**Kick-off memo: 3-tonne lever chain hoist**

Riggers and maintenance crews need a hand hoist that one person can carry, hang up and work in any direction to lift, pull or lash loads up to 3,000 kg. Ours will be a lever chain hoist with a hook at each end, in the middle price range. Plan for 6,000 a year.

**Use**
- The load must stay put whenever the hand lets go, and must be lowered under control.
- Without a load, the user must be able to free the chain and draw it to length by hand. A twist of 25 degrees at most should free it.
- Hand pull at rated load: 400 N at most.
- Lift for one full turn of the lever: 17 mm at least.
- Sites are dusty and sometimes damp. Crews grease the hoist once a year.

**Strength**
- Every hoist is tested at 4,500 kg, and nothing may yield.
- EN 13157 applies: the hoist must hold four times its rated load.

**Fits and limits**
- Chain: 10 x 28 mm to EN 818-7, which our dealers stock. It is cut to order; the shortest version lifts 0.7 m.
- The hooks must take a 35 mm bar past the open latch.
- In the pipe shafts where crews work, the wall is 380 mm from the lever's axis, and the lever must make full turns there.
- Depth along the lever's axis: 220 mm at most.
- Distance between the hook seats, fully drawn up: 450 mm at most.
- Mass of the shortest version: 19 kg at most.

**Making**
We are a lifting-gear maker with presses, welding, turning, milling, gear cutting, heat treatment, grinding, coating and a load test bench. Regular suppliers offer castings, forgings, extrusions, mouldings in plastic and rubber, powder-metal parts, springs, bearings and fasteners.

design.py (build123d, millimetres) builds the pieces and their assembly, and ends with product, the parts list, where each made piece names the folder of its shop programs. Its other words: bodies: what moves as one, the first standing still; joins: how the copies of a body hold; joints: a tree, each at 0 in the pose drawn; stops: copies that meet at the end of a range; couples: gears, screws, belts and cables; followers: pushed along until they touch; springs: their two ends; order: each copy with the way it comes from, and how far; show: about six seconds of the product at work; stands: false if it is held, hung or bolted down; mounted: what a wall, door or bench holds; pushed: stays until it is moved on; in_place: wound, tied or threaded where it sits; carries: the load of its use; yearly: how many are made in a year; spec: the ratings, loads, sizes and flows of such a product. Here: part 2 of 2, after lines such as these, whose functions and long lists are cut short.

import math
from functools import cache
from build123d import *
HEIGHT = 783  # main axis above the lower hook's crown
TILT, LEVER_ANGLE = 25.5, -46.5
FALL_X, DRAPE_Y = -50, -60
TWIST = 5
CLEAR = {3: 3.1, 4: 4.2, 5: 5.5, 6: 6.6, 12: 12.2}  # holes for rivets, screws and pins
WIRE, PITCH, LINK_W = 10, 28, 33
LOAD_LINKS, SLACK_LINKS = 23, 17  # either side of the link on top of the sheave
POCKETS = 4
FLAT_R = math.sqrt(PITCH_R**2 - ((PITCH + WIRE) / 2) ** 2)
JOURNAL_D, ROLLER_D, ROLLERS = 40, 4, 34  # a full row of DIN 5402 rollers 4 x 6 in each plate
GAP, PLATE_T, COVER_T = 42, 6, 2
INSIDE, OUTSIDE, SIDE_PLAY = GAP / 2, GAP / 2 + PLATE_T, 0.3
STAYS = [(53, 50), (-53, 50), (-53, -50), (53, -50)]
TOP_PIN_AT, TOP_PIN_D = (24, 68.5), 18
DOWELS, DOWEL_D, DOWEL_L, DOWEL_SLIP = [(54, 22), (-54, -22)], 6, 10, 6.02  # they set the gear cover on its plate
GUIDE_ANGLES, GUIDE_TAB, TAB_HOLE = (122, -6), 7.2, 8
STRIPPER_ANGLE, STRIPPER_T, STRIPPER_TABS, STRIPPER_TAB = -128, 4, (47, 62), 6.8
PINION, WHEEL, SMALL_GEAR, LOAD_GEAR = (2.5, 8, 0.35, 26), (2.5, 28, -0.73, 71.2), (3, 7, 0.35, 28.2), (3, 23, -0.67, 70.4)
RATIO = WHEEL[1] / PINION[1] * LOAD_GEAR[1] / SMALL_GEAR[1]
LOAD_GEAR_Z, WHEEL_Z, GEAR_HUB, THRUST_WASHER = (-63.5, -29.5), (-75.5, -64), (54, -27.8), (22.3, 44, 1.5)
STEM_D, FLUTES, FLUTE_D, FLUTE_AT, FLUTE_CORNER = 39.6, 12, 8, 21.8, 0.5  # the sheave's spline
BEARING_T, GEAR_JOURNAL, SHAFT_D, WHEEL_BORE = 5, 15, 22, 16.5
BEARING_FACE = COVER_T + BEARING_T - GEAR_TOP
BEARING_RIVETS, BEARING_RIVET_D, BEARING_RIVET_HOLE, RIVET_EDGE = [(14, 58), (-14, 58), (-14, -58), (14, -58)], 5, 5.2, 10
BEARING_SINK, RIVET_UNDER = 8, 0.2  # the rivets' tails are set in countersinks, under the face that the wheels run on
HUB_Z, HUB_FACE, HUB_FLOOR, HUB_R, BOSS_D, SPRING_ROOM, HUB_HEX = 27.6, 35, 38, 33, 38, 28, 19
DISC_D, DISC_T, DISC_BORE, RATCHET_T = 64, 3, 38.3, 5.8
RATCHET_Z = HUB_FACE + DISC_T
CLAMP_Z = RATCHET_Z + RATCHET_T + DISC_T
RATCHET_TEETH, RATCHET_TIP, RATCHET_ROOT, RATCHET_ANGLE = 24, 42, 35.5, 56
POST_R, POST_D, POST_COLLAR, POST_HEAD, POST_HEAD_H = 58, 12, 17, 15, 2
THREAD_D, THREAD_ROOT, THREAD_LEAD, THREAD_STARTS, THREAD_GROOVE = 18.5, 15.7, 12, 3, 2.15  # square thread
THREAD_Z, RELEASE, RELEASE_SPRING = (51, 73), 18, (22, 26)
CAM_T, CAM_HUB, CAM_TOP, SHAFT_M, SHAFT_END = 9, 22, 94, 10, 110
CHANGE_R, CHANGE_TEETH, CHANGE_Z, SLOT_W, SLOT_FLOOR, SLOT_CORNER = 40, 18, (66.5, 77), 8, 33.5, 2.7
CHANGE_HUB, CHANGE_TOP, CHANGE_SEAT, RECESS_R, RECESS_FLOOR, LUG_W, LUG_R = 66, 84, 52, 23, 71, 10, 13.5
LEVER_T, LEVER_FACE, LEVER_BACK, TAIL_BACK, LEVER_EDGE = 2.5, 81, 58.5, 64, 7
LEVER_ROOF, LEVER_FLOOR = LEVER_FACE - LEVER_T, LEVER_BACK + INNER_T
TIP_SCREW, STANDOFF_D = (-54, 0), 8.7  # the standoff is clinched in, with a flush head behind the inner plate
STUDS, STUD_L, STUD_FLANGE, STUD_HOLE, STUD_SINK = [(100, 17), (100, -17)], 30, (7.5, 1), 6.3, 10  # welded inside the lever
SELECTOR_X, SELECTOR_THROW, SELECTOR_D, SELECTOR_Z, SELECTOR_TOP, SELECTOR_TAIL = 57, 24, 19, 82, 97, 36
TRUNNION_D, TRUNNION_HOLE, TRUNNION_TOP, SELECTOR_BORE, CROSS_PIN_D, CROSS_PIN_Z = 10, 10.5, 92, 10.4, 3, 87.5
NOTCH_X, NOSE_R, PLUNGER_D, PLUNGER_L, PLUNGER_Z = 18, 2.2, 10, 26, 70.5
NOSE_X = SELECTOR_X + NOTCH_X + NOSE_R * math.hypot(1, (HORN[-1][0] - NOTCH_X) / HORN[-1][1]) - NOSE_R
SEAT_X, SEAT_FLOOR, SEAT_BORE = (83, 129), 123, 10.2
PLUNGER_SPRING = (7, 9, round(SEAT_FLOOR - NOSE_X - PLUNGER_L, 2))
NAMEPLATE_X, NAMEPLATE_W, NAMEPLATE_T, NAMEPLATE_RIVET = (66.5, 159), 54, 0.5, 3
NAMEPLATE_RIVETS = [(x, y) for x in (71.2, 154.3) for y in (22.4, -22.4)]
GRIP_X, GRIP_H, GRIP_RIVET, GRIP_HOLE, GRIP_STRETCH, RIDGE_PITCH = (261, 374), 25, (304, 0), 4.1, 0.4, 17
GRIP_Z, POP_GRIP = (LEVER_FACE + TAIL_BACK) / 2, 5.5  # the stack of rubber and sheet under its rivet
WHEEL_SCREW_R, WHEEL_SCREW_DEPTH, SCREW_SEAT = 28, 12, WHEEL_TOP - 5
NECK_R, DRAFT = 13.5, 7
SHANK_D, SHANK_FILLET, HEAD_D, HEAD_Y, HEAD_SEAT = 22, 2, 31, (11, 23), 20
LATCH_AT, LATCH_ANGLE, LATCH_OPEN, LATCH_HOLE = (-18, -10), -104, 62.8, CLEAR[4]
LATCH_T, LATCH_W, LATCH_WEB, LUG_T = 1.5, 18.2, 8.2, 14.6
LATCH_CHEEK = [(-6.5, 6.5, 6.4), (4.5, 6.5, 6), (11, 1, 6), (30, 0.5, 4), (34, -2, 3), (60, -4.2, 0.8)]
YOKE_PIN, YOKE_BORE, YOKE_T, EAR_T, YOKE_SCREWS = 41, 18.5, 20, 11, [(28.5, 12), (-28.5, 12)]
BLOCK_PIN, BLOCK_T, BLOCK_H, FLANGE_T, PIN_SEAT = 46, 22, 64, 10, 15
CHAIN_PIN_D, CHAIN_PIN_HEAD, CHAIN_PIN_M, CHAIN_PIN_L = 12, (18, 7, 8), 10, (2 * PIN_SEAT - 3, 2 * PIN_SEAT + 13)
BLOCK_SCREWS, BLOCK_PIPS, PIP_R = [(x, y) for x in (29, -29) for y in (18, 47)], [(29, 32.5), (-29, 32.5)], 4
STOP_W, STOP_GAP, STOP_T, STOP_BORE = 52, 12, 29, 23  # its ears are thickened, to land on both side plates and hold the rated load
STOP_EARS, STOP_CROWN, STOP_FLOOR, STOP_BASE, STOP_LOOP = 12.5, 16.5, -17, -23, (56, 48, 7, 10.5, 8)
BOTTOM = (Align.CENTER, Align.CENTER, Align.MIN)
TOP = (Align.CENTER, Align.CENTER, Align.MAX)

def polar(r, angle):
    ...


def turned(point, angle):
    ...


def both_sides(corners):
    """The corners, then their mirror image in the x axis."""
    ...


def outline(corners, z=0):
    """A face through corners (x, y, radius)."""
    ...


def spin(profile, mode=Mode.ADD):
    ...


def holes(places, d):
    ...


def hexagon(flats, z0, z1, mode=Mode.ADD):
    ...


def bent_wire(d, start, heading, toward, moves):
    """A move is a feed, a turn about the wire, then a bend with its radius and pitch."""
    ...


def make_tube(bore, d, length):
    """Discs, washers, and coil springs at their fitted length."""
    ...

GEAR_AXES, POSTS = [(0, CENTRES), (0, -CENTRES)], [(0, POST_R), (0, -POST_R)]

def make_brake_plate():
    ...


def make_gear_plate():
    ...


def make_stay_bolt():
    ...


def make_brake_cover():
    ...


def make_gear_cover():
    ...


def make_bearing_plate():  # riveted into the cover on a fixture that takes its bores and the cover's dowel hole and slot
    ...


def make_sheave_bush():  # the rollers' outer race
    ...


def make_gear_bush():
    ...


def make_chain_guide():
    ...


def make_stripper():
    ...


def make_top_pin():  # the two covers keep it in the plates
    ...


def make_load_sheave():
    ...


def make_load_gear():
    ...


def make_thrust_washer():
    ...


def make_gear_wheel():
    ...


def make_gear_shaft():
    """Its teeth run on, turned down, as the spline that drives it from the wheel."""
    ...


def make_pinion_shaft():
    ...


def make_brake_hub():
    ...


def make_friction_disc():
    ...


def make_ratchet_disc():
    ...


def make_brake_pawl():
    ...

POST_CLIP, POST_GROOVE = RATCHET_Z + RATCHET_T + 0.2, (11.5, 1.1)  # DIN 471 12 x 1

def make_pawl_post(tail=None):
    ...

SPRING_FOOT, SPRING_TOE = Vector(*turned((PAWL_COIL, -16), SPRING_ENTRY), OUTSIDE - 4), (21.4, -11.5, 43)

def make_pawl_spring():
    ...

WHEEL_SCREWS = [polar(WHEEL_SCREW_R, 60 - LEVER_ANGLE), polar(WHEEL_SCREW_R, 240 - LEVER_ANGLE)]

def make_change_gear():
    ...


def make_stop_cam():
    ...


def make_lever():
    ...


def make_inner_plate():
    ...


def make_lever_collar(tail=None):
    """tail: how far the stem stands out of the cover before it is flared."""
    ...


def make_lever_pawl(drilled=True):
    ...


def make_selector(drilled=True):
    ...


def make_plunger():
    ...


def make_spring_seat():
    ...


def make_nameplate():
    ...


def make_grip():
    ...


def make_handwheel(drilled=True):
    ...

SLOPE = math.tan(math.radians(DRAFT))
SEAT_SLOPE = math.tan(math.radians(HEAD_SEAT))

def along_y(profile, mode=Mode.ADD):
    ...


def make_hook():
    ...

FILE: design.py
def make_latch():
    """A channel along x, about its screw."""
    (x0, *_), (x1, *_) = LATCH_CHEEK[0], LATCH_CHEEK[-1]
    with BuildPart() as latch:
        extrude(outline([(x0, -LATCH_WEB - 1, 0.1), *LATCH_CHEEK, (x1, -LATCH_WEB - 1, 0.1)]), LATCH_W / 2, both=True)
        for less, mode in ((0, Mode.INTERSECT), (LATCH_T, Mode.SUBTRACT)):
            with BuildSketch(Plane.YZ):
                with Locations((20 - LATCH_WEB, 0)):
                    RectangleRounded(40 - 2 * less, LATCH_W - 2 * less, 2 * LATCH_T - less)
            extrude(amount=70, both=True, mode=mode)
        holes([(0, 0)], LATCH_HOLE)
    return latch.part


# One leg lies on the hook, the other presses under the latch and holds its tip shut with 3 N
LATCH_WIRE, LATCH_COIL, COIL_PITCH, LEGS, LEG_ANGLES = 1.4, 4.9, 1.44, (5.5, 40), (-85.3, -105.6)

WOUND = LEG_ANGLES[1] - LEG_ANGLES[0] + 180 + 6 * 360
LATCH_SPRING = (Vector(*turned((LEGS[0], LATCH_COIL), LEG_ANGLES[0]), -COIL_PITCH * WOUND / 720), polar(1, LEG_ANGLES[0] + 180), polar(1, LEG_ANGLES[0] - 90),
                [(LEGS[0], 0, WOUND, LATCH_COIL, COIL_PITCH), (LEGS[1], 0, 0, 0, 0)])


def make_latch_spring():
    return bent_wire(LATCH_WIRE, *LATCH_SPRING)


def head_room():
    """The hollow for the hook's neck and head."""
    neck, room, seat = SHANK_D / 2 + 0.6, HEAD_D / 2 + 0.8, HEAD_Y[0] - 0.05 - SHANK_D / 2 * SEAT_SLOPE
    with BuildPart() as hollow:
        along_y([(0, -1), (neck, -1), (neck, seat + neck * SEAT_SLOPE, SHANK_FILLET), (room, seat + room * SEAT_SLOPE), (room, 40), (0, 40)])
        split(bisect_by=Plane((0, HEAD_Y[1] + 0.5, room), z_dir=(0, -1, -SLOPE)))
        fillet(hollow.faces().filter_by(GeomType.PLANE).sort_by(Axis.Y)[-1].edges(), 2)
    return hollow.part


def housing(body, thickness, flange, flange_t):
    """One forged half of a hook's housing, without its hollows."""
    with BuildPart() as half:
        for corners, height, edge in ((body, thickness, 3), (flange, flange_t, 1.5)):
            solid = extrude(outline(corners), height, taper=DRAFT, mode=Mode.PRIVATE).solid()
            add(solid.fillet(edge, solid.edges().group_by(Axis.Z)[-1]))
    return half.part


def left_and_right(corners):
    return [*corners, *[(-x, y, r) for x, y, r in reversed(corners)]]


def yoke_forging():
    x, y = YOKE_SCREWS[0]
    return housing(left_and_right([(21, 0, 6), (21, YOKE_PIN - 12, 30), (15, YOKE_PIN + 17, 16)]), YOKE_T,
                   left_and_right([(x + 9.5, y - 9.5, 9.4), (x + 9.5, y + 9.5, 9.4)]), EAR_T)


def make_yoke_half():
    forging, hollow = yoke_forging(), head_room()
    with BuildPart() as half:
        add(forging)
        add(hollow, mode=Mode.SUBTRACT)
        holes([(0, YOKE_PIN)], YOKE_BORE)
        holes(YOKE_SCREWS, CLEAR[6])
    return half.part


LINK_ON_PIN = (PITCH - CHAIN_PIN_D) / 2  # from the chain pin to the middle of its link


def link_room():
    """The hollow for the chain's last link and the end of the next."""
    y, r = BLOCK_PIN + LINK_ON_PIN + LINK_W / 2 + PITCH / 2 - WIRE, LINK_W / 2 + 0.8
    with BuildPart() as hollow:
        with BuildSketch():
            with Locations((0, BLOCK_PIN + LINK_ON_PIN + 10)):
                SlotOverall(PITCH + 2 * WIRE + 23.5, LINK_W + 6, rotation=90)
        extrude(amount=WIRE / 2 + 0.7, taper=DRAFT)
        fillet(hollow.edges().group_by(Axis.Z)[-1], 3)
        revolve(Face(Wire.make_polygon([(-12.5, y), (12.5, y), (8, y - r), (-8, y - r)])), Axis((0, y, 0), (1, 0, 0)))
    return hollow.part


def block_forging():
    blank = housing(left_and_right([(21, 0, 6), (21, BLOCK_H, 12)]), BLOCK_T,
                    left_and_right([(14, 3, 4), (37.5, 13, 6), (37.5, 52, 6), (14, BLOCK_H - 3, 4)]), FLANGE_T)
    with BuildPart() as half:
        add(blank)
        with Locations((0, BLOCK_PIN, PIN_SEAT)):
            Cone(12, 12 + 10 * SLOPE, 10, align=BOTTOM, mode=Mode.SUBTRACT)
        fillet(half.edges(Select.LAST).sort_by(Axis.Z)[0], 2)
        with Locations(*[(x, y, FLANGE_T - PIP_R / 2) for x, y in BLOCK_PIPS]):
            Sphere(PIP_R)
    return half.part


def make_block_half():
    forging, hollows = block_forging(), [head_room(), link_room()]
    with BuildPart() as half:
        add(forging)
        add(hollows, mode=Mode.SUBTRACT)
        holes([(0, BLOCK_PIN)], CLEAR[CHAIN_PIN_D])
        holes(BLOCK_SCREWS, CLEAR[6])
    return half.part


def make_chain_pin():
    (d, h, socket), (plain, length), r = CHAIN_PIN_HEAD, CHAIN_PIN_L, CHAIN_PIN_M / 2
    with BuildPart() as pin:
        spin([(0, -length), (r - 1, -length), (r, 1 - length), (r, -plain - 1), (CHAIN_PIN_D / 2, -plain), (CHAIN_PIN_D / 2, 0), (d / 2, 0), (d / 2, h - 0.5), (d / 2 - 0.5, h), (0, h)])
        hexagon(socket, h - 4, h, Mode.SUBTRACT)
    return pin.part


def stop_casting():
    """About its pin, which lies along z."""
    (width, height, bar, top_bar, thick), side, gap = STOP_LOOP, STOP_W / 2, STOP_GAP / 2
    with BuildPart() as stop:
        with BuildSketch(Plane.YZ):
            add(outline(both_sides([(STOP_FLOOR, gap, 4), (STOP_EARS, gap, 2), (STOP_CROWN, PIN_SEAT - 1, 3), (STOP_CROWN, side, 1), (STOP_BASE, side, 10)])))
        extrude(amount=STOP_T / 2, both=True)
        extrude(outline(left_and_right([(6, STOP_BASE - 0.5, 2), (STOP_T / 2, -11, 12), (STOP_T / 2, STOP_CROWN + 0.5, 3)])), STOP_W, both=True, mode=Mode.INTERSECT)
        with BuildSketch(Plane.YZ):
            with Locations((STOP_FLOOR - height / 2, 0)):
                RectangleRounded(height, width, 3)
            with Locations((STOP_FLOOR - (height + top_bar - bar) / 2, 0)):
                RectangleRounded(height - bar - top_bar, width - 2 * bar, 1.5, mode=Mode.SUBTRACT)
        loop = extrude(amount=thick / 2, both=True, mode=Mode.PRIVATE)
        add(loop.solid().fillet(1.2, loop.faces().filter_by(Plane.YZ).edges()))
    return stop.part


def make_end_stop():
    casting = stop_casting()
    with BuildPart() as stop:
        add(casting)
        holes([(0, 0)], CLEAR[CHAIN_PIN_D])
        with Locations((0, 0, PIN_SEAT + 10), (0, 0, -PIN_SEAT - 10)):
            Cylinder(STOP_BORE / 2, 20, mode=Mode.SUBTRACT)
    return stop.part


def make_chain_link():
    with BuildPart() as link:
        with BuildSketch(mode=Mode.PRIVATE) as middle:
            SlotOverall(PITCH + WIRE, LINK_W - WIRE)
        with BuildSketch(Plane.YZ):
            with Locations(((LINK_W - WIRE) / 2, 0)):
                Circle(WIRE / 2 - 0.01)
        sweep(path=middle.wire())
    return link.part


# ---------------------------------------------------------------- standard parts

def make_cap_screw(d, length):
    """ISO 4762."""
    head, key = {4: (7, 3), 5: (8.5, 4), 6: (10, 5)}[d]
    with BuildPart() as screw:
        spin([(0, -length), (0.4 * d, -length), (d / 2, 0.1 * d - length), (d / 2, 0), (head / 2, 0), (head / 2, 0.9 * d), (0.45 * head, d), (0, d)])
        hexagon(key, 0.45 * d, d, Mode.SUBTRACT)
    return screw.part


# The grip's blind rivet, steel, 4 x 10
POP_D = 4  # body diameter
POP_HEAD = 8.4  # head diameter
POP_RIM = 0.59  # thickness of the head's rim, over the sheet
POP_CROWN = 1.7
POP_SINK = 0.0  # depth of the 120 degree countersink, 0 for a dome head
POP_BULB = 5.8  # diameter of the set blind end
POP_MANDREL = 2.45  # mandrel diameter


def make_pop_body():
    bore, back = POP_MANDREL / 2, -POP_GRIP
    with BuildPart() as body:
        with BuildSketch(Plane.XZ):
            with BuildLine():
                Polyline((POP_HEAD / 2, POP_RIM), (POP_HEAD / 2, 0), (POP_D / 2, -POP_SINK), (POP_D / 2, back))
                Spline((POP_D / 2, back), (POP_BULB / 2, back - 0.4 * POP_D), (0.54 * POP_D, back - POP_D), tangents=((1, 0), (-0.2, -1)))  # swollen by the mandrel
                Polyline((0.54 * POP_D, back - POP_D), (bore, back - POP_D), (bore, POP_CROWN))
                ThreePointArc((bore, POP_CROWN), (0.32 * POP_HEAD, POP_RIM + 0.72 * (POP_CROWN - POP_RIM)), (POP_HEAD / 2, POP_RIM))
            make_face()
        revolve(axis=Axis.Z)
    return body.part


def make_pop_mandrel():
    top, tail = 0.3 * POP_CROWN, -POP_GRIP - POP_D
    with BuildPart() as mandrel:
        with Locations((0, 0, (top + tail) / 2)):
            Cylinder(POP_MANDREL / 2, top - tail)  # broken off inside the head
        with Locations((0, 0, tail - 0.2 * POP_D)):
            Cylinder(0.46 * POP_D, 0.4 * POP_D)
        fillet(mandrel.edges().group_by(Axis.Z)[0], 0.25 * POP_D)
    return mandrel.part


def make_lock_nut(d):
    """ISO 10511."""
    flats, high, top = {4: (7, 3.2, 5), 6: (10, 5.2, 7), 8: (13, 6.8, 9.2), 10: (16, 8.4, 11.4)}[d]
    with BuildPart() as nut:
        hexagon(flats, 0, top)
        spin([(d / 2, 0), (flats / 2, 0), (0.58 * flats, 0.1 * d), (0.58 * flats, high - 0.1 * d), (flats / 2 - 0.1, high), (0.47 * flats, high), (0.47 * flats, top - 1),
              (0.4 * flats, top), (d / 2, top)], Mode.INTERSECT)
    return nut.part


def make_rivet(d, grip):
    with BuildPart() as rivet:
        with BuildSketch(Plane.XZ):
            with BuildLine():
                TangentArc((0, 0.6 * d), (0.875 * d, 0), tangent=(1, 0))
                Polyline((0.875 * d, 0), (d / 2, 0), (d / 2, -grip), (0.875 * d, -grip))
                TangentArc((0, -grip - 0.6 * d), (0.875 * d, -grip), tangent=(1, 0))
                Line((0, -grip - 0.6 * d), (0, 0.6 * d))
            make_face()
        revolve(axis=Axis.Z)
    return rivet.part

def make_cover_rivet():
    """DIN 660, closed with a countersunk head."""
    r, tail = BEARING_RIVET_D / 2, BEARING_SINK / 2 - RIVET_UNDER
    round_headed = make_rivet(BEARING_RIVET_D, BEARING_T + COVER_T)
    with BuildPart() as rivet:
        add(round_headed)
        split(bisect_by=Plane.XY.offset(-RIVET_UNDER), keep=Keep.BOTTOM)
        with Locations((0, 0, -RIVET_UNDER)):
            Cone(r, tail, tail - r, align=TOP)
    return rivet.part


def make_weld_stud():
    """ISO 13918 PT M6."""
    r, (d, h) = 3, STUD_FLANGE
    with BuildPart() as stud:
        spin([(0, 0), (d / 2, 0), (d / 2, 0.75 * h), (d / 2 - 0.25 * h, h), (r - 0.33, h), (r - 0.33, 2), (r, 2), (r, STUD_L - 0.6), (r - 0.6, STUD_L), (0, STUD_L)])
    return stud.part


def make_pin(d, length):
    """Dowels and rollers."""
    with BuildPart() as pin:
        Cylinder(d / 2, length, align=BOTTOM)
        chamfer(pin.edges().filter_by(GeomType.CIRCLE), 0.06 * d)
    return pin.part

def make_circlip(groove, thick, width, lug):
    """DIN 471, sprung into its groove."""
    with BuildPart() as ring:
        with BuildSketch():
            with Locations((0, 0.2 * width)):
                Circle(groove / 2 + 0.8 * width)
            Rectangle(3 * lug, groove / 2 + lug, align=(Align.CENTER, Align.MAX))
            Circle(groove / 2 + lug, mode=Mode.INTERSECT)
            Circle(groove / 2, mode=Mode.SUBTRACT)
            Rectangle(lug, groove, align=(Align.CENTER, Align.MAX), mode=Mode.SUBTRACT)
            with Locations(*[(x, -math.sqrt((groove + lug) ** 2 / 4 - lug**2)) for x in (lug, -lug)]):
                Circle(lug / 4, mode=Mode.SUBTRACT)
        extrude(amount=thick)
    return ring.part


def make_spring_pin():
    with BuildPart() as pin:
        add(make_tube(1.8, 3, 16))
        with Locations((0, -1.5, 0)):
            Box(0.36, 3, 16, align=BOTTOM, mode=Mode.SUBTRACT)
    return pin.part


# ---------------------------------------------------------------- places

def fall(side, sheave):
    """(start, heading) of each link, outward from the top one: it lies in the sheave until the fall draws it off. side: 1 load, -1 slack."""
    point, links = Vector(turned((-side * (PITCH + WIRE) / 2, FLAT_R), sheave)), []
    for k in range(LOAD_LINKS if side > 0 else SLACK_LINKS):
        length = PITCH + (WIRE if k % 2 else -WIRE)
        seated = 90 + sheave + side * (90 + 180 * (k + 1) / POCKETS)
        if side > 0:
            aside = FALL_X - point.X
            drop = min(DRAPE_Y - point.Y, -math.sqrt(max(0, length**2 - aside**2)))
            heading = min(seated, math.degrees(math.atan2(drop, aside)) % 360)
        else:
            heading = max(seated, -90)
        links.append((point, heading))
        point = point + polar(length, heading)
    return links


def link_places(links, twist=0):
    return [Pos(start) * Rot(0, 0, heading) * Pos((PITCH + (WIRE if k % 2 else -WIRE)) / 2, 0) * Rot(90 * (k % 2) - twist * max(0, k + 5 - len(links)), 0, 0)
            for k, (start, heading) in enumerate(links)]


def meshed(count, other_count, other_angle, toward):
    """The angle of a gear that meshes with another, whose axis lies that way from its own."""
    return toward - (180 - other_count * (toward + 180 - other_angle)) / count


# The first wheel stands so many of its teeth on from the pinion's first, and the load gear one flute on from the sheave.
TIMING, GEAR_WAYS = 9, (TILT + 90, TILT - 90)
FIRST_WHEEL = meshed(WHEEL[1], PINION[1], LEVER_ANGLE, GEAR_WAYS[0] + 180) + 360 * TIMING / WHEEL[1]
LOAD_GEAR_ANGLE = meshed(LOAD_GEAR[1], SMALL_GEAR[1], FIRST_WHEEL, GEAR_WAYS[0])
SHEAVE_ANGLE = LOAD_GEAR_ANGLE - 360 / FLUTES
GEAR_ANGLES = [meshed(SMALL_GEAR[1], LOAD_GEAR[1], LOAD_GEAR_ANGLE, toward + 180) - TILT for toward in GEAR_WAYS]
AXIS = Location((0, 0, HEIGHT), (90, 0, 0))
FRAME, ARM, SHEAVE = (AXIS * Rot(0, 0, a) for a in (TILT, LEVER_ANGLE, SHEAVE_ANGLE))
OVER, ROUND = Rot(180, 0, 0), Rot(0, 180, 0)
LOAD_FALL, SLACK_FALL = fall(1, SHEAVE_ANGLE), fall(-1, SHEAVE_ANGLE)
LINKS = [*(AXIS * p for p in reversed(link_places(LOAD_FALL))), SHEAVE * Pos(0, FLAT_R) * Rot(90, 0, 0), *(AXIS * p for p in link_places(SLACK_FALL, TWIST))]
YOKE = AXIS * Pos(turned(TOP_PIN_AT, TILT)) * OVER * Pos(0, -YOKE_PIN)
BLOCK = LINKS[0] * Rot(0, 0, 90) * Pos(0, -LINK_ON_PIN - BLOCK_PIN)
STOP = LINKS[-1] * Rot(0, 0, 90) * Pos(0, -LINK_ON_PIN)
CHAIN_PINS = [BLOCK * Pos(0, BLOCK_PIN), STOP]
LATCHES = [place * Pos(LATCH_AT) for place in (YOKE, BLOCK)]
PAWLS = [FRAME * Rot(0, 0, a) * Pos(0, POST_R) for a in (0, 180)]
SELECTOR, PLUNGER_AT = ARM * Pos(SELECTOR_X, 0), ARM * Pos(NOSE_X, 0, PLUNGER_Z) * Rot(0, 90, 0)

if __name__ == "__main__":
    hook, latch, latch_spring, yoke, block = make_hook(), make_latch(), make_latch_spring(), make_yoke_half(), make_block_half()
    stay, guide, link, gear_shaft, wheel = make_stay_bolt(), make_chain_guide(), make_chain_link(), make_gear_shaft(), make_gear_wheel()
    post, pawl, pawl_spring, disc, roller = make_pawl_post(), make_brake_pawl(), make_pawl_spring(), make_friction_disc(), make_pin(ROLLER_D, PLATE_T)
    nut4, nut6, nut8, nut10 = (make_lock_nut(d) for d in (4, 6, 8, 10))
    assembly = Compound(children=[
        FRAME * Pos(0, 0, INSIDE) * make_brake_plate(),  # Brake plate-1
        FRAME * Pos(0, 0, -OUTSIDE) * make_gear_plate(),  # Gear plate-1
        *[FRAME * Pos(at) * stay for at in STAYS],  # Stay bolt
        *[FRAME * side * Pos(*at, OUTSIDE + COVER_T) * nut8 for side in (Pos(), ROUND) for at in STAYS],  # Stay nut
        *[FRAME * side * Pos(0, 0, -OUTSIDE) * make_sheave_bush() for side in (OVER, Pos())],  # Sheave bush
        *[FRAME * Pos(0, 0, z) * place * roller for z in (INSIDE, -OUTSIDE) for place in PolarLocations((JOURNAL_D + ROLLER_D) / 2, ROLLERS)],  # Sheave roller
        *[FRAME * Pos(*at, -OUTSIDE) * make_gear_bush() for at in GEAR_AXES],  # Gear bush
        *[FRAME * Pos(*at, -INSIDE - DOWEL_L) * make_pin(DOWEL_D, DOWEL_L) for at in DOWELS],  # Cover dowel
        *[FRAME * Rot(0, 0, a) * side * guide for a, side in zip(GUIDE_ANGLES, (Pos(), OVER))],  # Chain guide
        FRAME * Rot(0, 0, STRIPPER_ANGLE) * Rot(90, 0, 0) * make_stripper(),  # Stripper-1
        FRAME * Pos(TOP_PIN_AT) * make_top_pin(),  # Top pin-1
        FRAME * Pos(0, 0, OUTSIDE) * make_brake_cover(),  # Brake cover-1
        FRAME * OVER * Pos(0, 0, OUTSIDE) * make_gear_cover(),  # Gear cover-1
        FRAME * Pos(0, 0, BEARING_FACE - BEARING_T) * make_bearing_plate(),  # Bearing plate-1
        *[FRAME * Pos(*at, BEARING_FACE) * make_cover_rivet() for at in BEARING_RIVETS],  # Cover rivet
        SHEAVE * make_load_sheave(),  # Load sheave-1
        AXIS * Rot(0, 0, LOAD_GEAR_ANGLE) * make_load_gear(),  # Load gear-1
        SHEAVE * Pos(0, 0, LOAD_GEAR_Z[0]) * make_thrust_washer(),  # Thrust washer-1
        *[FRAME * Pos(at) * Rot(0, 0, a) * gear_shaft for at, a in zip(GEAR_AXES, GEAR_ANGLES)],  # Gear shaft
        *[FRAME * Pos(at) * Rot(0, 0, a) * wheel for at, a in zip(GEAR_AXES, GEAR_ANGLES)],  # Gear wheel
        ARM * make_pinion_shaft(),  # Pinion shaft-1
        ARM * make_brake_hub(),  # Brake hub-1
        *[FRAME * Pos(0, 0, z) * disc for z in (HUB_FACE, CLAMP_Z - DISC_T)],  # Friction disc
        FRAME * Pos(0, 0, RATCHET_Z) * Rot(0, 0, RATCHET_ANGLE) * make_ratchet_disc(),  # Ratchet disc-1
        *[place * post for place in PAWLS],  # Pawl post
        *[place * Pos(0, 0, RATCHET_Z) * pawl for place in PAWLS],  # Brake pawl
        *[place * pawl_spring for place in PAWLS],  # Pawl spring
        *[place * Pos(0, 0, POST_CLIP) * make_circlip(POST_GROOVE[0], 1, 1.8, 3.3) for place in PAWLS],  # Pawl circlip
        ARM * Pos(0, 0, HUB_FLOOR) * make_tube(*RELEASE_SPRING, CHANGE_SEAT - HUB_FLOOR),  # Release spring-1
        ARM * make_change_gear(),  # Change gear-1
        ARM * make_stop_cam(),  # Stop cam-1
        ARM * make_handwheel(),  # Handwheel-1
        *[ARM * Pos(*at, SCREW_SEAT) * make_cap_screw(5, 30) for at in WHEEL_SCREWS],  # Handwheel screw
        ARM * Pos(0, 0, CAM_TOP) * make_tube(10.5, 30, 2.5),  # Shaft washer-1
        ARM * Pos(0, 0, CAM_TOP + 2.5) * nut10,  # Shaft nut-1
        FRAME * make_lever_collar(),  # Lever collar-1
        ARM * make_inner_plate(),  # Inner plate-1
        ARM * make_lever(),  # Lever-1
        ARM * Pos(*TIP_SCREW, LEVER_BACK) * make_tube(6, STANDOFF_D, 20),  # Standoff-1
        ARM * Pos(*TIP_SCREW, LEVER_FACE) * make_tube(6.4, 12, 1.6),  # Lever washer-1
        ARM * Pos(*TIP_SCREW, LEVER_FACE + 1.6) * make_cap_screw(6, 16),  # Lever screw-1
        *[ARM * Pos(*at, LEVER_ROOF) * OVER * make_weld_stud() for at in STUDS],  # Lever stud
        *[ARM * Pos(*at, LEVER_BACK) * OVER * nut6 for at in STUDS],  # Lever nut
        ARM * make_spring_seat(),  # Spring seat-1
        PLUNGER_AT * make_plunger(),  # Plunger-1
        PLUNGER_AT * Pos(0, 0, PLUNGER_L) * make_tube(*PLUNGER_SPRING),  # Plunger spring-1
        SELECTOR * make_lever_pawl(),  # Lever pawl-1
        SELECTOR * make_selector(),  # Selector-1
        SELECTOR * Pos(0, 8, CROSS_PIN_Z) * Rot(90, 0, 0) * make_spring_pin(),  # Selector pin-1
        ARM * make_nameplate(),  # Nameplate-1
        *[ARM * Pos(*at, LEVER_FACE + NAMEPLATE_T) * make_rivet(NAMEPLATE_RIVET, LEVER_T + NAMEPLATE_T) for at in NAMEPLATE_RIVETS],  # Nameplate rivet
        ARM * Pos(0, 0, GRIP_Z) * make_grip(),  # Grip-1
        ARM * Pos(*GRIP_RIVET, LEVER_ROOF + POP_GRIP) * make_pop_body(),  # Grip rivet-1
        ARM * Pos(*GRIP_RIVET, LEVER_ROOF + POP_GRIP) * make_pop_mandrel(),  # Grip rivet mandrel-1
        *[place * hook for place in (YOKE, BLOCK)],  # Hook
        *[place * Rot(0, 0, LATCH_ANGLE) * latch for place in LATCHES],  # Latch
        *[place * latch_spring for place in LATCHES],  # Latch spring
        *[place * side * Pos(0, 0, LATCH_W / 2) * make_cap_screw(4, 25) for place, side in zip(LATCHES, (OVER, Pos()))],  # Latch screw
        *[place * side * Pos(0, 0, LATCH_W / 2 + 0.3) * nut4 for place, side in zip(LATCHES, (Pos(), OVER))],  # Latch nut
        *[YOKE * side * yoke for side in (Pos(), ROUND)],  # Yoke half
        *[YOKE * side * Pos(*YOKE_SCREWS[0], EAR_T) * make_cap_screw(6, 30) for side in (Pos(), ROUND)],  # Yoke screw
        *[YOKE * side * Pos(*YOKE_SCREWS[0], -EAR_T) * OVER * nut6 for side in (Pos(), ROUND)],  # Yoke nut
        *[BLOCK * side * block for side in (Pos(), ROUND)],  # Block half
        *[BLOCK * side * Pos(*at, FLANGE_T) * make_cap_screw(6, 30) for side in (Pos(), ROUND) for at in BLOCK_SCREWS[:2]],  # Block screw
        *[BLOCK * side * Pos(*at, -FLANGE_T) * OVER * nut6 for side in (Pos(), ROUND) for at in BLOCK_SCREWS[:2]],  # Block nut
        *[place * ROUND * Pos(0, 0, PIN_SEAT) * make_chain_pin() for place in CHAIN_PINS],  # Chain pin
        *[place * Pos(0, 0, PIN_SEAT) * nut10 for place in CHAIN_PINS],  # Chain pin nut
        *[place * link for place in LINKS],  # Chain link
        STOP * make_end_stop(),  # End stop-1
    ])


# ---------------------------------------------------------------- the product

def at(place, x=0, y=0, z=0):
    return list((place * Pos(x, y, z)).position)


def way(place, x=0, y=0, z=1):
    return list(Vector(at(place, x, y, z)) - place.position)


def copies(name, *numbers):
    return [f"{name}-{n}" for n in numbers]


def hinge(name, on, place, **more):
    return {"name": name, "type": "hinge", "on": on, "moves": name, "at": at(place), "axis": way(place), **more}


def put(names, side, travel=40, **more):
    return {"put": [names] if isinstance(names, str) else names, "from": side, "travel": travel, **more}


def group(name, side, travel, first, *steps):
    return [{"group": name, "steps": [{"put": [first]}, *steps]}, put("@" + name, side, travel)]


CASE, ALLOY, RACE, C45, DC01, S355 = "case-hardening steel 16MnCr5", "alloy steel 42CrMo4", "bearing steel 100Cr6", "steel C45", "steel DC01", "structural steel S355"
YELLOW, BLACK, ZINC, DARK = "#f7c600 paint", "#1d2026 paint", "zinc steel", "blackened steel"
MADE = {
    "Brake plate": (C45, BLACK), "Gear plate": (C45, BLACK), "Stay bolt": ("bolt steel 23MnB4", ZINC), "Chain guide": ("mild steel S235", ZINC), "Stripper": (S355, ZINC),
    "Top pin": (ALLOY, DARK), "Brake cover": (DC01, YELLOW), "Gear cover": (DC01, YELLOW), "Bearing plate": (CASE, DARK),
    "Load sheave": (CASE, DARK), "Load gear": (CASE, DARK), "Gear shaft": (CASE, DARK), "Gear wheel": (CASE, DARK), "Pinion shaft": (CASE, DARK),
    "Brake hub": (ALLOY, DARK), "Friction disc": ("bakelite", "#5a4a3c plastic"), "Ratchet disc": (CASE, DARK), "Brake pawl": (CASE, DARK),
    "Pawl post": ("bolt steel 23MnB4", ZINC), "Pawl spring": ("spring steel", ZINC), "Release spring": ("spring steel", "steel"),
    "Change gear": (ALLOY, DARK), "Stop cam": ("sintered steel", DARK), "Handwheel": ("cast steel", BLACK),
    "Lever collar": ("mild steel S235", ZINC), "Inner plate": (S355, YELLOW), "Lever": (S355, YELLOW), "Spring seat": ("sintered steel", DARK),
    "Plunger": (CASE, DARK), "Plunger spring": ("spring steel", "steel"), "Lever pawl": (ALLOY, DARK), "Selector": ("cast steel", BLACK),
    "Nameplate": ("stainless steel 304", BLACK), "Grip": ("rubber NBR", "black rubber"),
    "Hook": (ALLOY, BLACK), "Latch": (DC01, BLACK), "Latch spring": ("spring steel", ZINC), "Yoke half": (ALLOY, BLACK), "Block half": (ALLOY, BLACK),
    "Chain pin": (ALLOY, DARK), "End stop": (ALLOY, BLACK), "Sheave bush": (RACE, "steel"), "Gear bush": (RACE, "steel"), "Thrust washer": (C45, DARK)}
STANDARD = {
    "Stay nut": "ISO7040 M8", "Cover dowel": "ISO2338 6x10", "Handwheel screw": "ISO4762 M5x30", "Shaft nut": "ISO7040 M10", "Standoff": "STANDOFF M6x20",
    "Lever washer": "ISO7089 M6", "Lever screw": "ISO4762 M6x16", "Lever nut": "ISO7040 M6", "Nameplate rivet": "RIVET 3x3",
    "Latch screw": "ISO4762 M4x25", "Latch nut": "ISO10511 M4", "Yoke screw": "ISO4762 M6x30", "Yoke nut": "ISO7040 M6",
    "Block screw": "ISO4762 M6x30", "Block nut": "ISO7040 M6", "Chain pin nut": "ISO7040 M10"}
UNITS = {
    **{name: ("steel blind rivet 4 x 10, dome, zinc steel, grip 4.5 to 6.5", "mild steel", ZINC, grams) for name, grams in (("Grip rivet", 1.09), ("Grip rivet mandrel", 0.42))},
    "Cover rivet": ("solid round head rivet DIN 660 5 x 8, steel, zinc-plated", "cold-heading steel C10C", ZINC, 2),
    "Sheave roller": ("cylindrical bearing roller DIN 5402-1 4 x 6", RACE, "steel", 0.58),
    "Lever stud": ("weld stud M6 x 30, ISO 13918 PT, steel 4.8, copper plated", "mild steel S235", "copper plated steel", 5.5),
    "Pawl circlip": ("shaft circlip DIN 471 12 x 1, groove 11.5 x 1.1", "spring steel", DARK, 0.5),
    "Shaft washer": ("large or penny washer ISO7093 M10, 30 x 2.5, zinc steel", "mild steel", ZINC, 12),
    "Selector pin": ("slotted spring pin ISO 8752 3 x 16, heavy duty, 6.32 kN", "spring steel", DARK, 0.5),
    "Chain link": ("link of load chain EN 818-7 10 x 28, grade T, zinc-plated", "hardened alloy steel", ZINC, 63)}
PIECES = {
    **{name: {"folder": name.lower().replace(" ", "_"), "material": material, "finish": finish} for name, (material, finish) in MADE.items()},
    **{name: {"bought": size} for name, size in STANDARD.items()},
    **{name: dict(zip(("bought", "material", "finish", "grams"), unit)) for name, unit in UNITS.items()}}
for names, more in ((("Pawl post", "Lever collar", "Cover rivet", "Grip rivet", "Grip rivet mandrel"), {"set": True}), (("Pawl spring", "Latch spring", "Selector pin", "Pawl circlip"), {"flexible": True}),
                    (("Lever stud",), {"threads": [{"male": True, "d": 6, "pitch": 1, "from": [0, 0, 2], "to": [0, 0, STUD_L]}]}),
                    (STANDARD, {"finish": ZINC}), (("Lever screw", "Latch screw", "Latch nut", "Yoke screw", "Block screw"), {"finish": DARK})):
    for name in names:
        PIECES[name] |= more

BENDING = {"load": (1, LOAD_FALL, range(1, 7)), "slack": (-1, SLACK_FALL, range(1, 4))}


def link_names(side, numbers):
    return copies("Chain link", *[LOAD_LINKS + 1 - side * (k + 1) for k in numbers])


def chain_pose(sheave):
    """The angles of the chain's hinges when the sheave has turned so far."""
    pose = {}
    for name, (side, drawn, numbers) in BENDING.items():
        turn = [sheave] + [new[1] - old[1] for new, old in zip(fall(side, SHEAVE_ANGLE + sheave), drawn)]
        pose |= {f"{name} link {k}": turn[k + 1] - turn[k] for k in numbers}
    return pose


STROKE, STROKES, LOST, RIDING = 6 * 360 / CHANGE_TEETH, 4, 3.6, -15
SHOW = [{"move": {"bottom latch": LATCH_OPEN}, "seconds": 0.4}, {"move": {"bottom latch": 0, "selector": RIDING}, "seconds": 0.3}]
for n in range(STROKES):
    SHOW += [{"move": {"lever": STROKE}, "seconds": 0.5}, {"move": {"selector": -SELECTOR_THROW}, "seconds": 0.05},
             *[{"move": {"lever": STROKE * (1 - k / 3) - LOST, **chain_pose(-STROKE * (n + k / 3) / RATIO)}, "seconds": 0.25, "steady": True} for k in (1, 2, 3)],
             {"move": {"lever": 0}, "seconds": 0.05}, {"move": {"selector": RIDING}, "seconds": 0.05}]

FRONT, BACK, UP = [0, -1, 0], [0, 1, 0], [0, 0, 1]
LOAD_END, SLACK_END = (f"{name} link {numbers[-1]}" for name, (_, _, numbers) in BENDING.items())

def hook_steps(n, place, half, screw, nut, count):
    """A hook with its latch, shut into its housing."""
    near, far, pivot = way(place), way(place, z=-1), place * Pos(LATCH_AT)
    swung = {"put": [f"Latch-{n}"], "turn": {"at": at(pivot), "axis": near, "angle": 20}, "path": [way(place, -15, 0, 0), way(place, z=30)]}
    first, second = range(1, count + 1), range(count + 1, 2 * count + 1)
    return [f"Hook-{n}", put(f"Latch spring-{n}", way(place, -1, 0, 0), 50), swung, put(f"Latch screw-{n}", FRONT), put(f"Latch nut-{n}", BACK),
            put(f"{half}-1", near), put(f"{half}-2", far), put(copies(screw, *first), near), put(copies(screw, *second), far),
            put(copies(nut, *first), far, 15), put(copies(nut, *second), near, 15)]


product = {
    "name": "Ratchet lever chain hoist, 3000 kg", "yearly": 6000, "pieces": PIECES,

    "bodies": {
        "frame": ["Brake plate-1"],
        "shaft": ["Pinion shaft-1", "Brake hub-1", "Stop cam-1", "Shaft washer-1", "Shaft nut-1", "Release spring-1"],
        "brake": ["Change gear-1", "Handwheel-1", *copies("Handwheel screw", 1, 2)],
        "slip": ["Ratchet disc-1", *copies("Friction disc", 1, 2)],
        **{f"pawl {n}": [f"Brake pawl-{n}"] for n in (1, 2)},
        **{f"gear {n}": [f"Gear shaft-{n}", f"Gear wheel-{n}"] for n in (1, 2)},
        "sheave": ["Load sheave-1", "Load gear-1", "Thrust washer-1", *link_names(1, (0, -1, -2))],
        "lever": ["Lever-1", "Inner plate-1", "Standoff-1", "Lever washer-1", "Lever screw-1", *copies("Lever stud", 1, 2), *copies("Lever nut", 1, 2), "Spring seat-1",
                  "Plunger spring-1", "Nameplate-1", *copies("Nameplate rivet", 1, 2, 3, 4), "Grip-1", "Grip rivet-1", "Grip rivet mandrel-1"],
        "selector": ["Lever pawl-1", "Selector-1", "Selector pin-1"],
        "plunger": ["Plunger-1"],
        "yoke": [*copies("Yoke half", 1, 2), *copies("Yoke screw", 1, 2), *copies("Yoke nut", 1, 2)],
        **{f"{end} hook": [f"{name}-{n}" for name in ("Hook", "Latch screw", "Latch nut", "Latch spring")] for n, end in ((1, "top"), (2, "bottom"))},
        "top latch": ["Latch-1"], "bottom latch": ["Latch-2"],
        **{f"{name} link {k}": link_names(side, [k]) for name, (side, _, numbers) in BENDING.items() for k in numbers[:-1]},
        LOAD_END: link_names(1, range(BENDING["load"][2][-1], LOAD_LINKS)),
        "block": [*copies("Block half", 1, 2), *copies("Block screw", 1, 2, 3, 4), *copies("Block nut", 1, 2, 3, 4), "Chain pin-1", "Chain pin nut-1"],
        SLACK_END: [*link_names(-1, range(BENDING["slack"][2][-1], SLACK_LINKS)), "End stop-1", "Chain pin-2", "Chain pin nut-2"]},
    "joins": [
        ["Sheave bush-1", "Brake plate-1", "press"], ["Sheave bush-2", "Gear plate-1", "press"], ["Grip-1", "Lever-1", "press"],
        ["Grip rivet mandrel-1", "Grip rivet-1", "crimp"],
        *[[f"{name}-{n}", "Gear plate-1", "press"] for name in ("Gear bush", "Cover dowel") for n in (1, 2)],
        *[[f"Pawl post-{n}", "Brake plate-1", "stake"] for n in (1, 2)], ["Lever collar-1", "Brake cover-1", "stake"],
        *[[rivet, "Bearing plate-1", "stake"] for rivet in copies("Cover rivet", 1, 2, 3, 4)],
        ["Standoff-1", "Inner plate-1", "press"], *[[f"Lever stud-{n}", "Lever-1", "weld"] for n in (1, 2)],
        ["Lever screw-1", "Standoff-1", "glue"], *[[f"Handwheel screw-{n}", "Change gear-1", "glue"] for n in (1, 2)],  # thread-locking compound
        ["Selector pin-1", "Lever pawl-1", "press"], ["Selector pin-1", "Selector-1", "press"],
        [f"Chain link-{len(LINKS)}", "Chain pin-2", "linked"],
        *[[*link_names(side, (k, k + 1)), "linked"] for side, links, numbers in BENDING.values() for k in (-1, *range(numbers[-1], len(links) - 1))]],
    "joints": [
        hinge("lever", "frame", AXIS, holds_by="hand", posed=True),  # in neutral it swings down to plumb when let go
        hinge("selector", "lever", SELECTOR, range=[-SELECTOR_THROW, SELECTOR_THROW], holds_by=["Plunger-1", "Lever pawl-1"]),
        {**hinge("plunger", "lever", PLUNGER_AT, range=[-0.4, 2]), "type": "slide"},
        hinge("shaft", "frame", AXIS, holds_by=["Ratchet disc-1", "Brake pawl-1"]),
        {**hinge("brake", "shaft", AXIS, range=[0, RELEASE], pitch=THREAD_LEAD, holds_by=["Change gear-1", "Friction disc-2"]), "type": "screw"},
        hinge("slip", "shaft", AXIS, holds_by=["Friction disc-2", "Change gear-1"]),  # each friction disc is loose, and may slip on either face
        *[hinge(f"pawl {n}", "frame", place, range=[-1, 24]) for n, place in enumerate(PAWLS, 1)],
        *[hinge(f"gear {n}", "frame", FRAME * Pos(axis)) for n, axis in enumerate(GEAR_AXES, 1)],
        hinge("sheave", "frame", AXIS),
        *[hinge(f"{name} link {k}", f"{name} link {k - 1}" if k > numbers[0] else "sheave", AXIS * Pos(links[k][0]), slack=True)
          for name, (_, links, numbers) in BENDING.items() for k in numbers],
        hinge("yoke", "frame", FRAME * Pos(TOP_PIN_AT), slack=True), hinge("block", LOAD_END, BLOCK * Pos(0, BLOCK_PIN), slack=True),
        hinge("top hook", "yoke", YOKE * Rot(90, 0, 0)), hinge("bottom hook", "block", BLOCK * Rot(90, 0, 0)),
        *[hinge(f"{end} latch", f"{end} hook", place, range=[0, LATCH_OPEN]) for end, place in zip(("top", "bottom"), LATCHES)]],
    "stops": [
        {"joint": "brake", "at": 0, "between": ["Change gear-1", "Friction disc-2"]}, {"joint": "brake", "at": RELEASE, "between": ["Change gear-1", "Stop cam-1"]},
        *[{"joint": "selector", "at": a, "between": ["Lever pawl-1", "Change gear-1"]} for a in (-SELECTOR_THROW, SELECTOR_THROW)],
        *[{"joint": f"{end} latch", "at": a, "between": [f"Latch-{n}", f"Hook-{n}"]} for n, end in ((1, "top"), (2, "bottom")) for a in (0, LATCH_OPEN)]],
    "couples": [
        *[{"follows": f"gear {n}", "drive": "shaft", "ratio": -PINION[1] / WHEEL[1], "between": [f"Gear wheel-{n}", "Pinion shaft-1"]} for n in (1, 2)],
        {"follows": "sheave", "drive": "gear 1", "ratio": -SMALL_GEAR[1] / LOAD_GEAR[1], "between": ["Load gear-1", "Gear shaft-1"]}],
    "followers": [
        {"joint": "shaft", "between": ["Change gear-1", "Lever pawl-1"], "pushed": True},  # through the shut brake; in lowering the load turns the shaft after the change gear
        {"joint": "plunger", "between": ["Plunger-1", "Lever pawl-1"], "toward": -1},
        *[{"joint": f"pawl {n}", "between": [f"Brake pawl-{n}", "Ratchet disc-1"], "toward": -1} for n in (1, 2)]],
    "springs": [
        {"copy": "Release spring-1", "from": ["shaft", at(AXIS, z=HUB_FLOOR)], "to": ["brake", at(AXIS, z=CHANGE_SEAT)]},
        {"copy": "Plunger spring-1", "from": ["plunger", at(PLUNGER_AT, z=PLUNGER_L)], "to": ["lever", at(ARM, SEAT_FLOOR, 0, PLUNGER_Z)]},
        *[{"copy": f"Pawl spring-{n}", "from": ["frame", at(place, *SPRING_FOOT)], "to": [f"pawl {n}", at(place, *SPRING_TOE)]} for n, place in enumerate(PAWLS, 1)],
        *[{"copy": f"Latch spring-{n}", "from": [f"{end} hook", at(place, *LATCH_SPRING[0])], "to": [f"{end} latch", at(place, *turned((LEGS[1], -LATCH_COIL), LEG_ANGLES[1]), -LATCH_SPRING[0].Z)]}
          for n, end, place in zip((1, 2), ("top", "bottom"), LATCHES)]],
    "order": [
        {"put": ["Brake plate-1"]}, put("Sheave bush-1", FRONT), put(copies("Pawl post", 1, 2), FRONT),
        put([*copies("Stay bolt", 1, 2, 3, 4), *copies("Chain guide", 1, 2)], BACK, 80),
        *group("sheave", BACK, 90, "Load sheave-1", put("Stripper-1", way(FRAME, *polar(1, STRIPPER_ANGLE), 0))),
        *group("gear plate", BACK, 60, "Gear plate-1", put(["Sheave bush-2", *copies("Gear bush", 1, 2), *copies("Cover dowel", 1, 2)], BACK)),
        *group("top hook", UP, 60, *hook_steps(1, YOKE, "Yoke half", "Yoke screw", "Yoke nut", 1)), put("Top pin-1", BACK, 70),
        *[put(f"Sheave roller-{ROLLERS + n + 1}", BACK) for n in range(ROLLERS)], put("Load gear-1", BACK), put("Thrust washer-1", BACK), put("Pinion shaft-1", BACK, 200),
        put(copies("Gear shaft", 1, 2), BACK, 70), put(copies("Gear wheel", 1, 2), BACK),
        *group("gear cover", BACK, 70, "Bearing plate-1", put("Gear cover-1", BACK, 70), put(copies("Cover rivet", 1, 2, 3, 4), BACK)),
        put(copies("Stay nut", 5, 6, 7, 8), BACK, 60), *[put(f"Sheave roller-{n + 1}", FRONT) for n in range(ROLLERS)],
        put(copies("Pawl spring", 1, 2), FRONT), put("Brake hub-1", FRONT, 90), put("Friction disc-1", FRONT, 90), put("Ratchet disc-1", FRONT, 90),
        put(copies("Brake pawl", 1, 2), FRONT), put(copies("Pawl circlip", 1, 2), FRONT), put(["Friction disc-2", "Release spring-1"], FRONT, 90),
        *group("brake cover", FRONT, 90, "Inner plate-1", put("Standoff-1", BACK), put("Lever collar-1", FRONT), put("Brake cover-1", BACK)),
        put(copies("Stay nut", 1, 2, 3), FRONT, 60), {"put": ["Stay nut-4"], "path": [[0, -14, 0], way(ARM, 0, 60, 0)]},
        put("Change gear-1", FRONT, 70, lead=THREAD_LEAD, at=at(AXIS)), put("Stop cam-1", FRONT), put("Lever pawl-1", FRONT),
        *group("spring seat", FRONT, 30, "Spring seat-1", put("Plunger spring-1", way(ARM, -1, 0, 0)), put("Plunger-1", way(ARM, -1, 0, 0))),
        *group("lever", FRONT, 70, "Lever-1", put(copies("Lever stud", 1, 2), BACK), put("Nameplate-1", FRONT), put(copies("Nameplate rivet", 1, 2, 3, 4), FRONT),
               put("Grip-1", way(ARM, 1, 0, 0), 120), put(["Grip rivet-1", "Grip rivet mandrel-1"], FRONT)),
        put(copies("Lever nut", 1, 2), BACK, 14), put("Lever washer-1", FRONT), put("Lever screw-1", FRONT),
        put("Selector-1", FRONT), put("Selector pin-1", way(ARM, 0, 1, 0)),
        put("Handwheel-1", FRONT), put(copies("Handwheel screw", 1, 2), FRONT), put("Shaft washer-1", FRONT), put("Shaft nut-1", FRONT),
        *[{"put": [f"Chain link-{n}"], "in_place": "threaded"} for n in range(len(LINKS), 0, -1)],
        *group("bottom hook", [0, 0, -1], 60, *hook_steps(2, BLOCK, "Block half", "Block screw", "Block nut", 2)),
        put("Chain pin-1", BACK, 60), put("Chain pin nut-1", FRONT),
        put("End stop-1", [0, 0, -1]), put("Chain pin-2", way(STOP, z=-1), 60), put("Chain pin nut-2", way(STOP))],
    "show": SHOW,
    "carries": [{"on": ["Hook-2"], "newtons": 29430}],
    "spec": {"size": [None, 195, None], "grams": 16900, "loads": [{"on": "Grip-1", "newtons": 400, "way": way(ARM, 0, -1, 0), "at": at(ARM, 330, 0, GRIP_Z)}]},
    "stands": False, "mounted": ["Hook-1"],
}
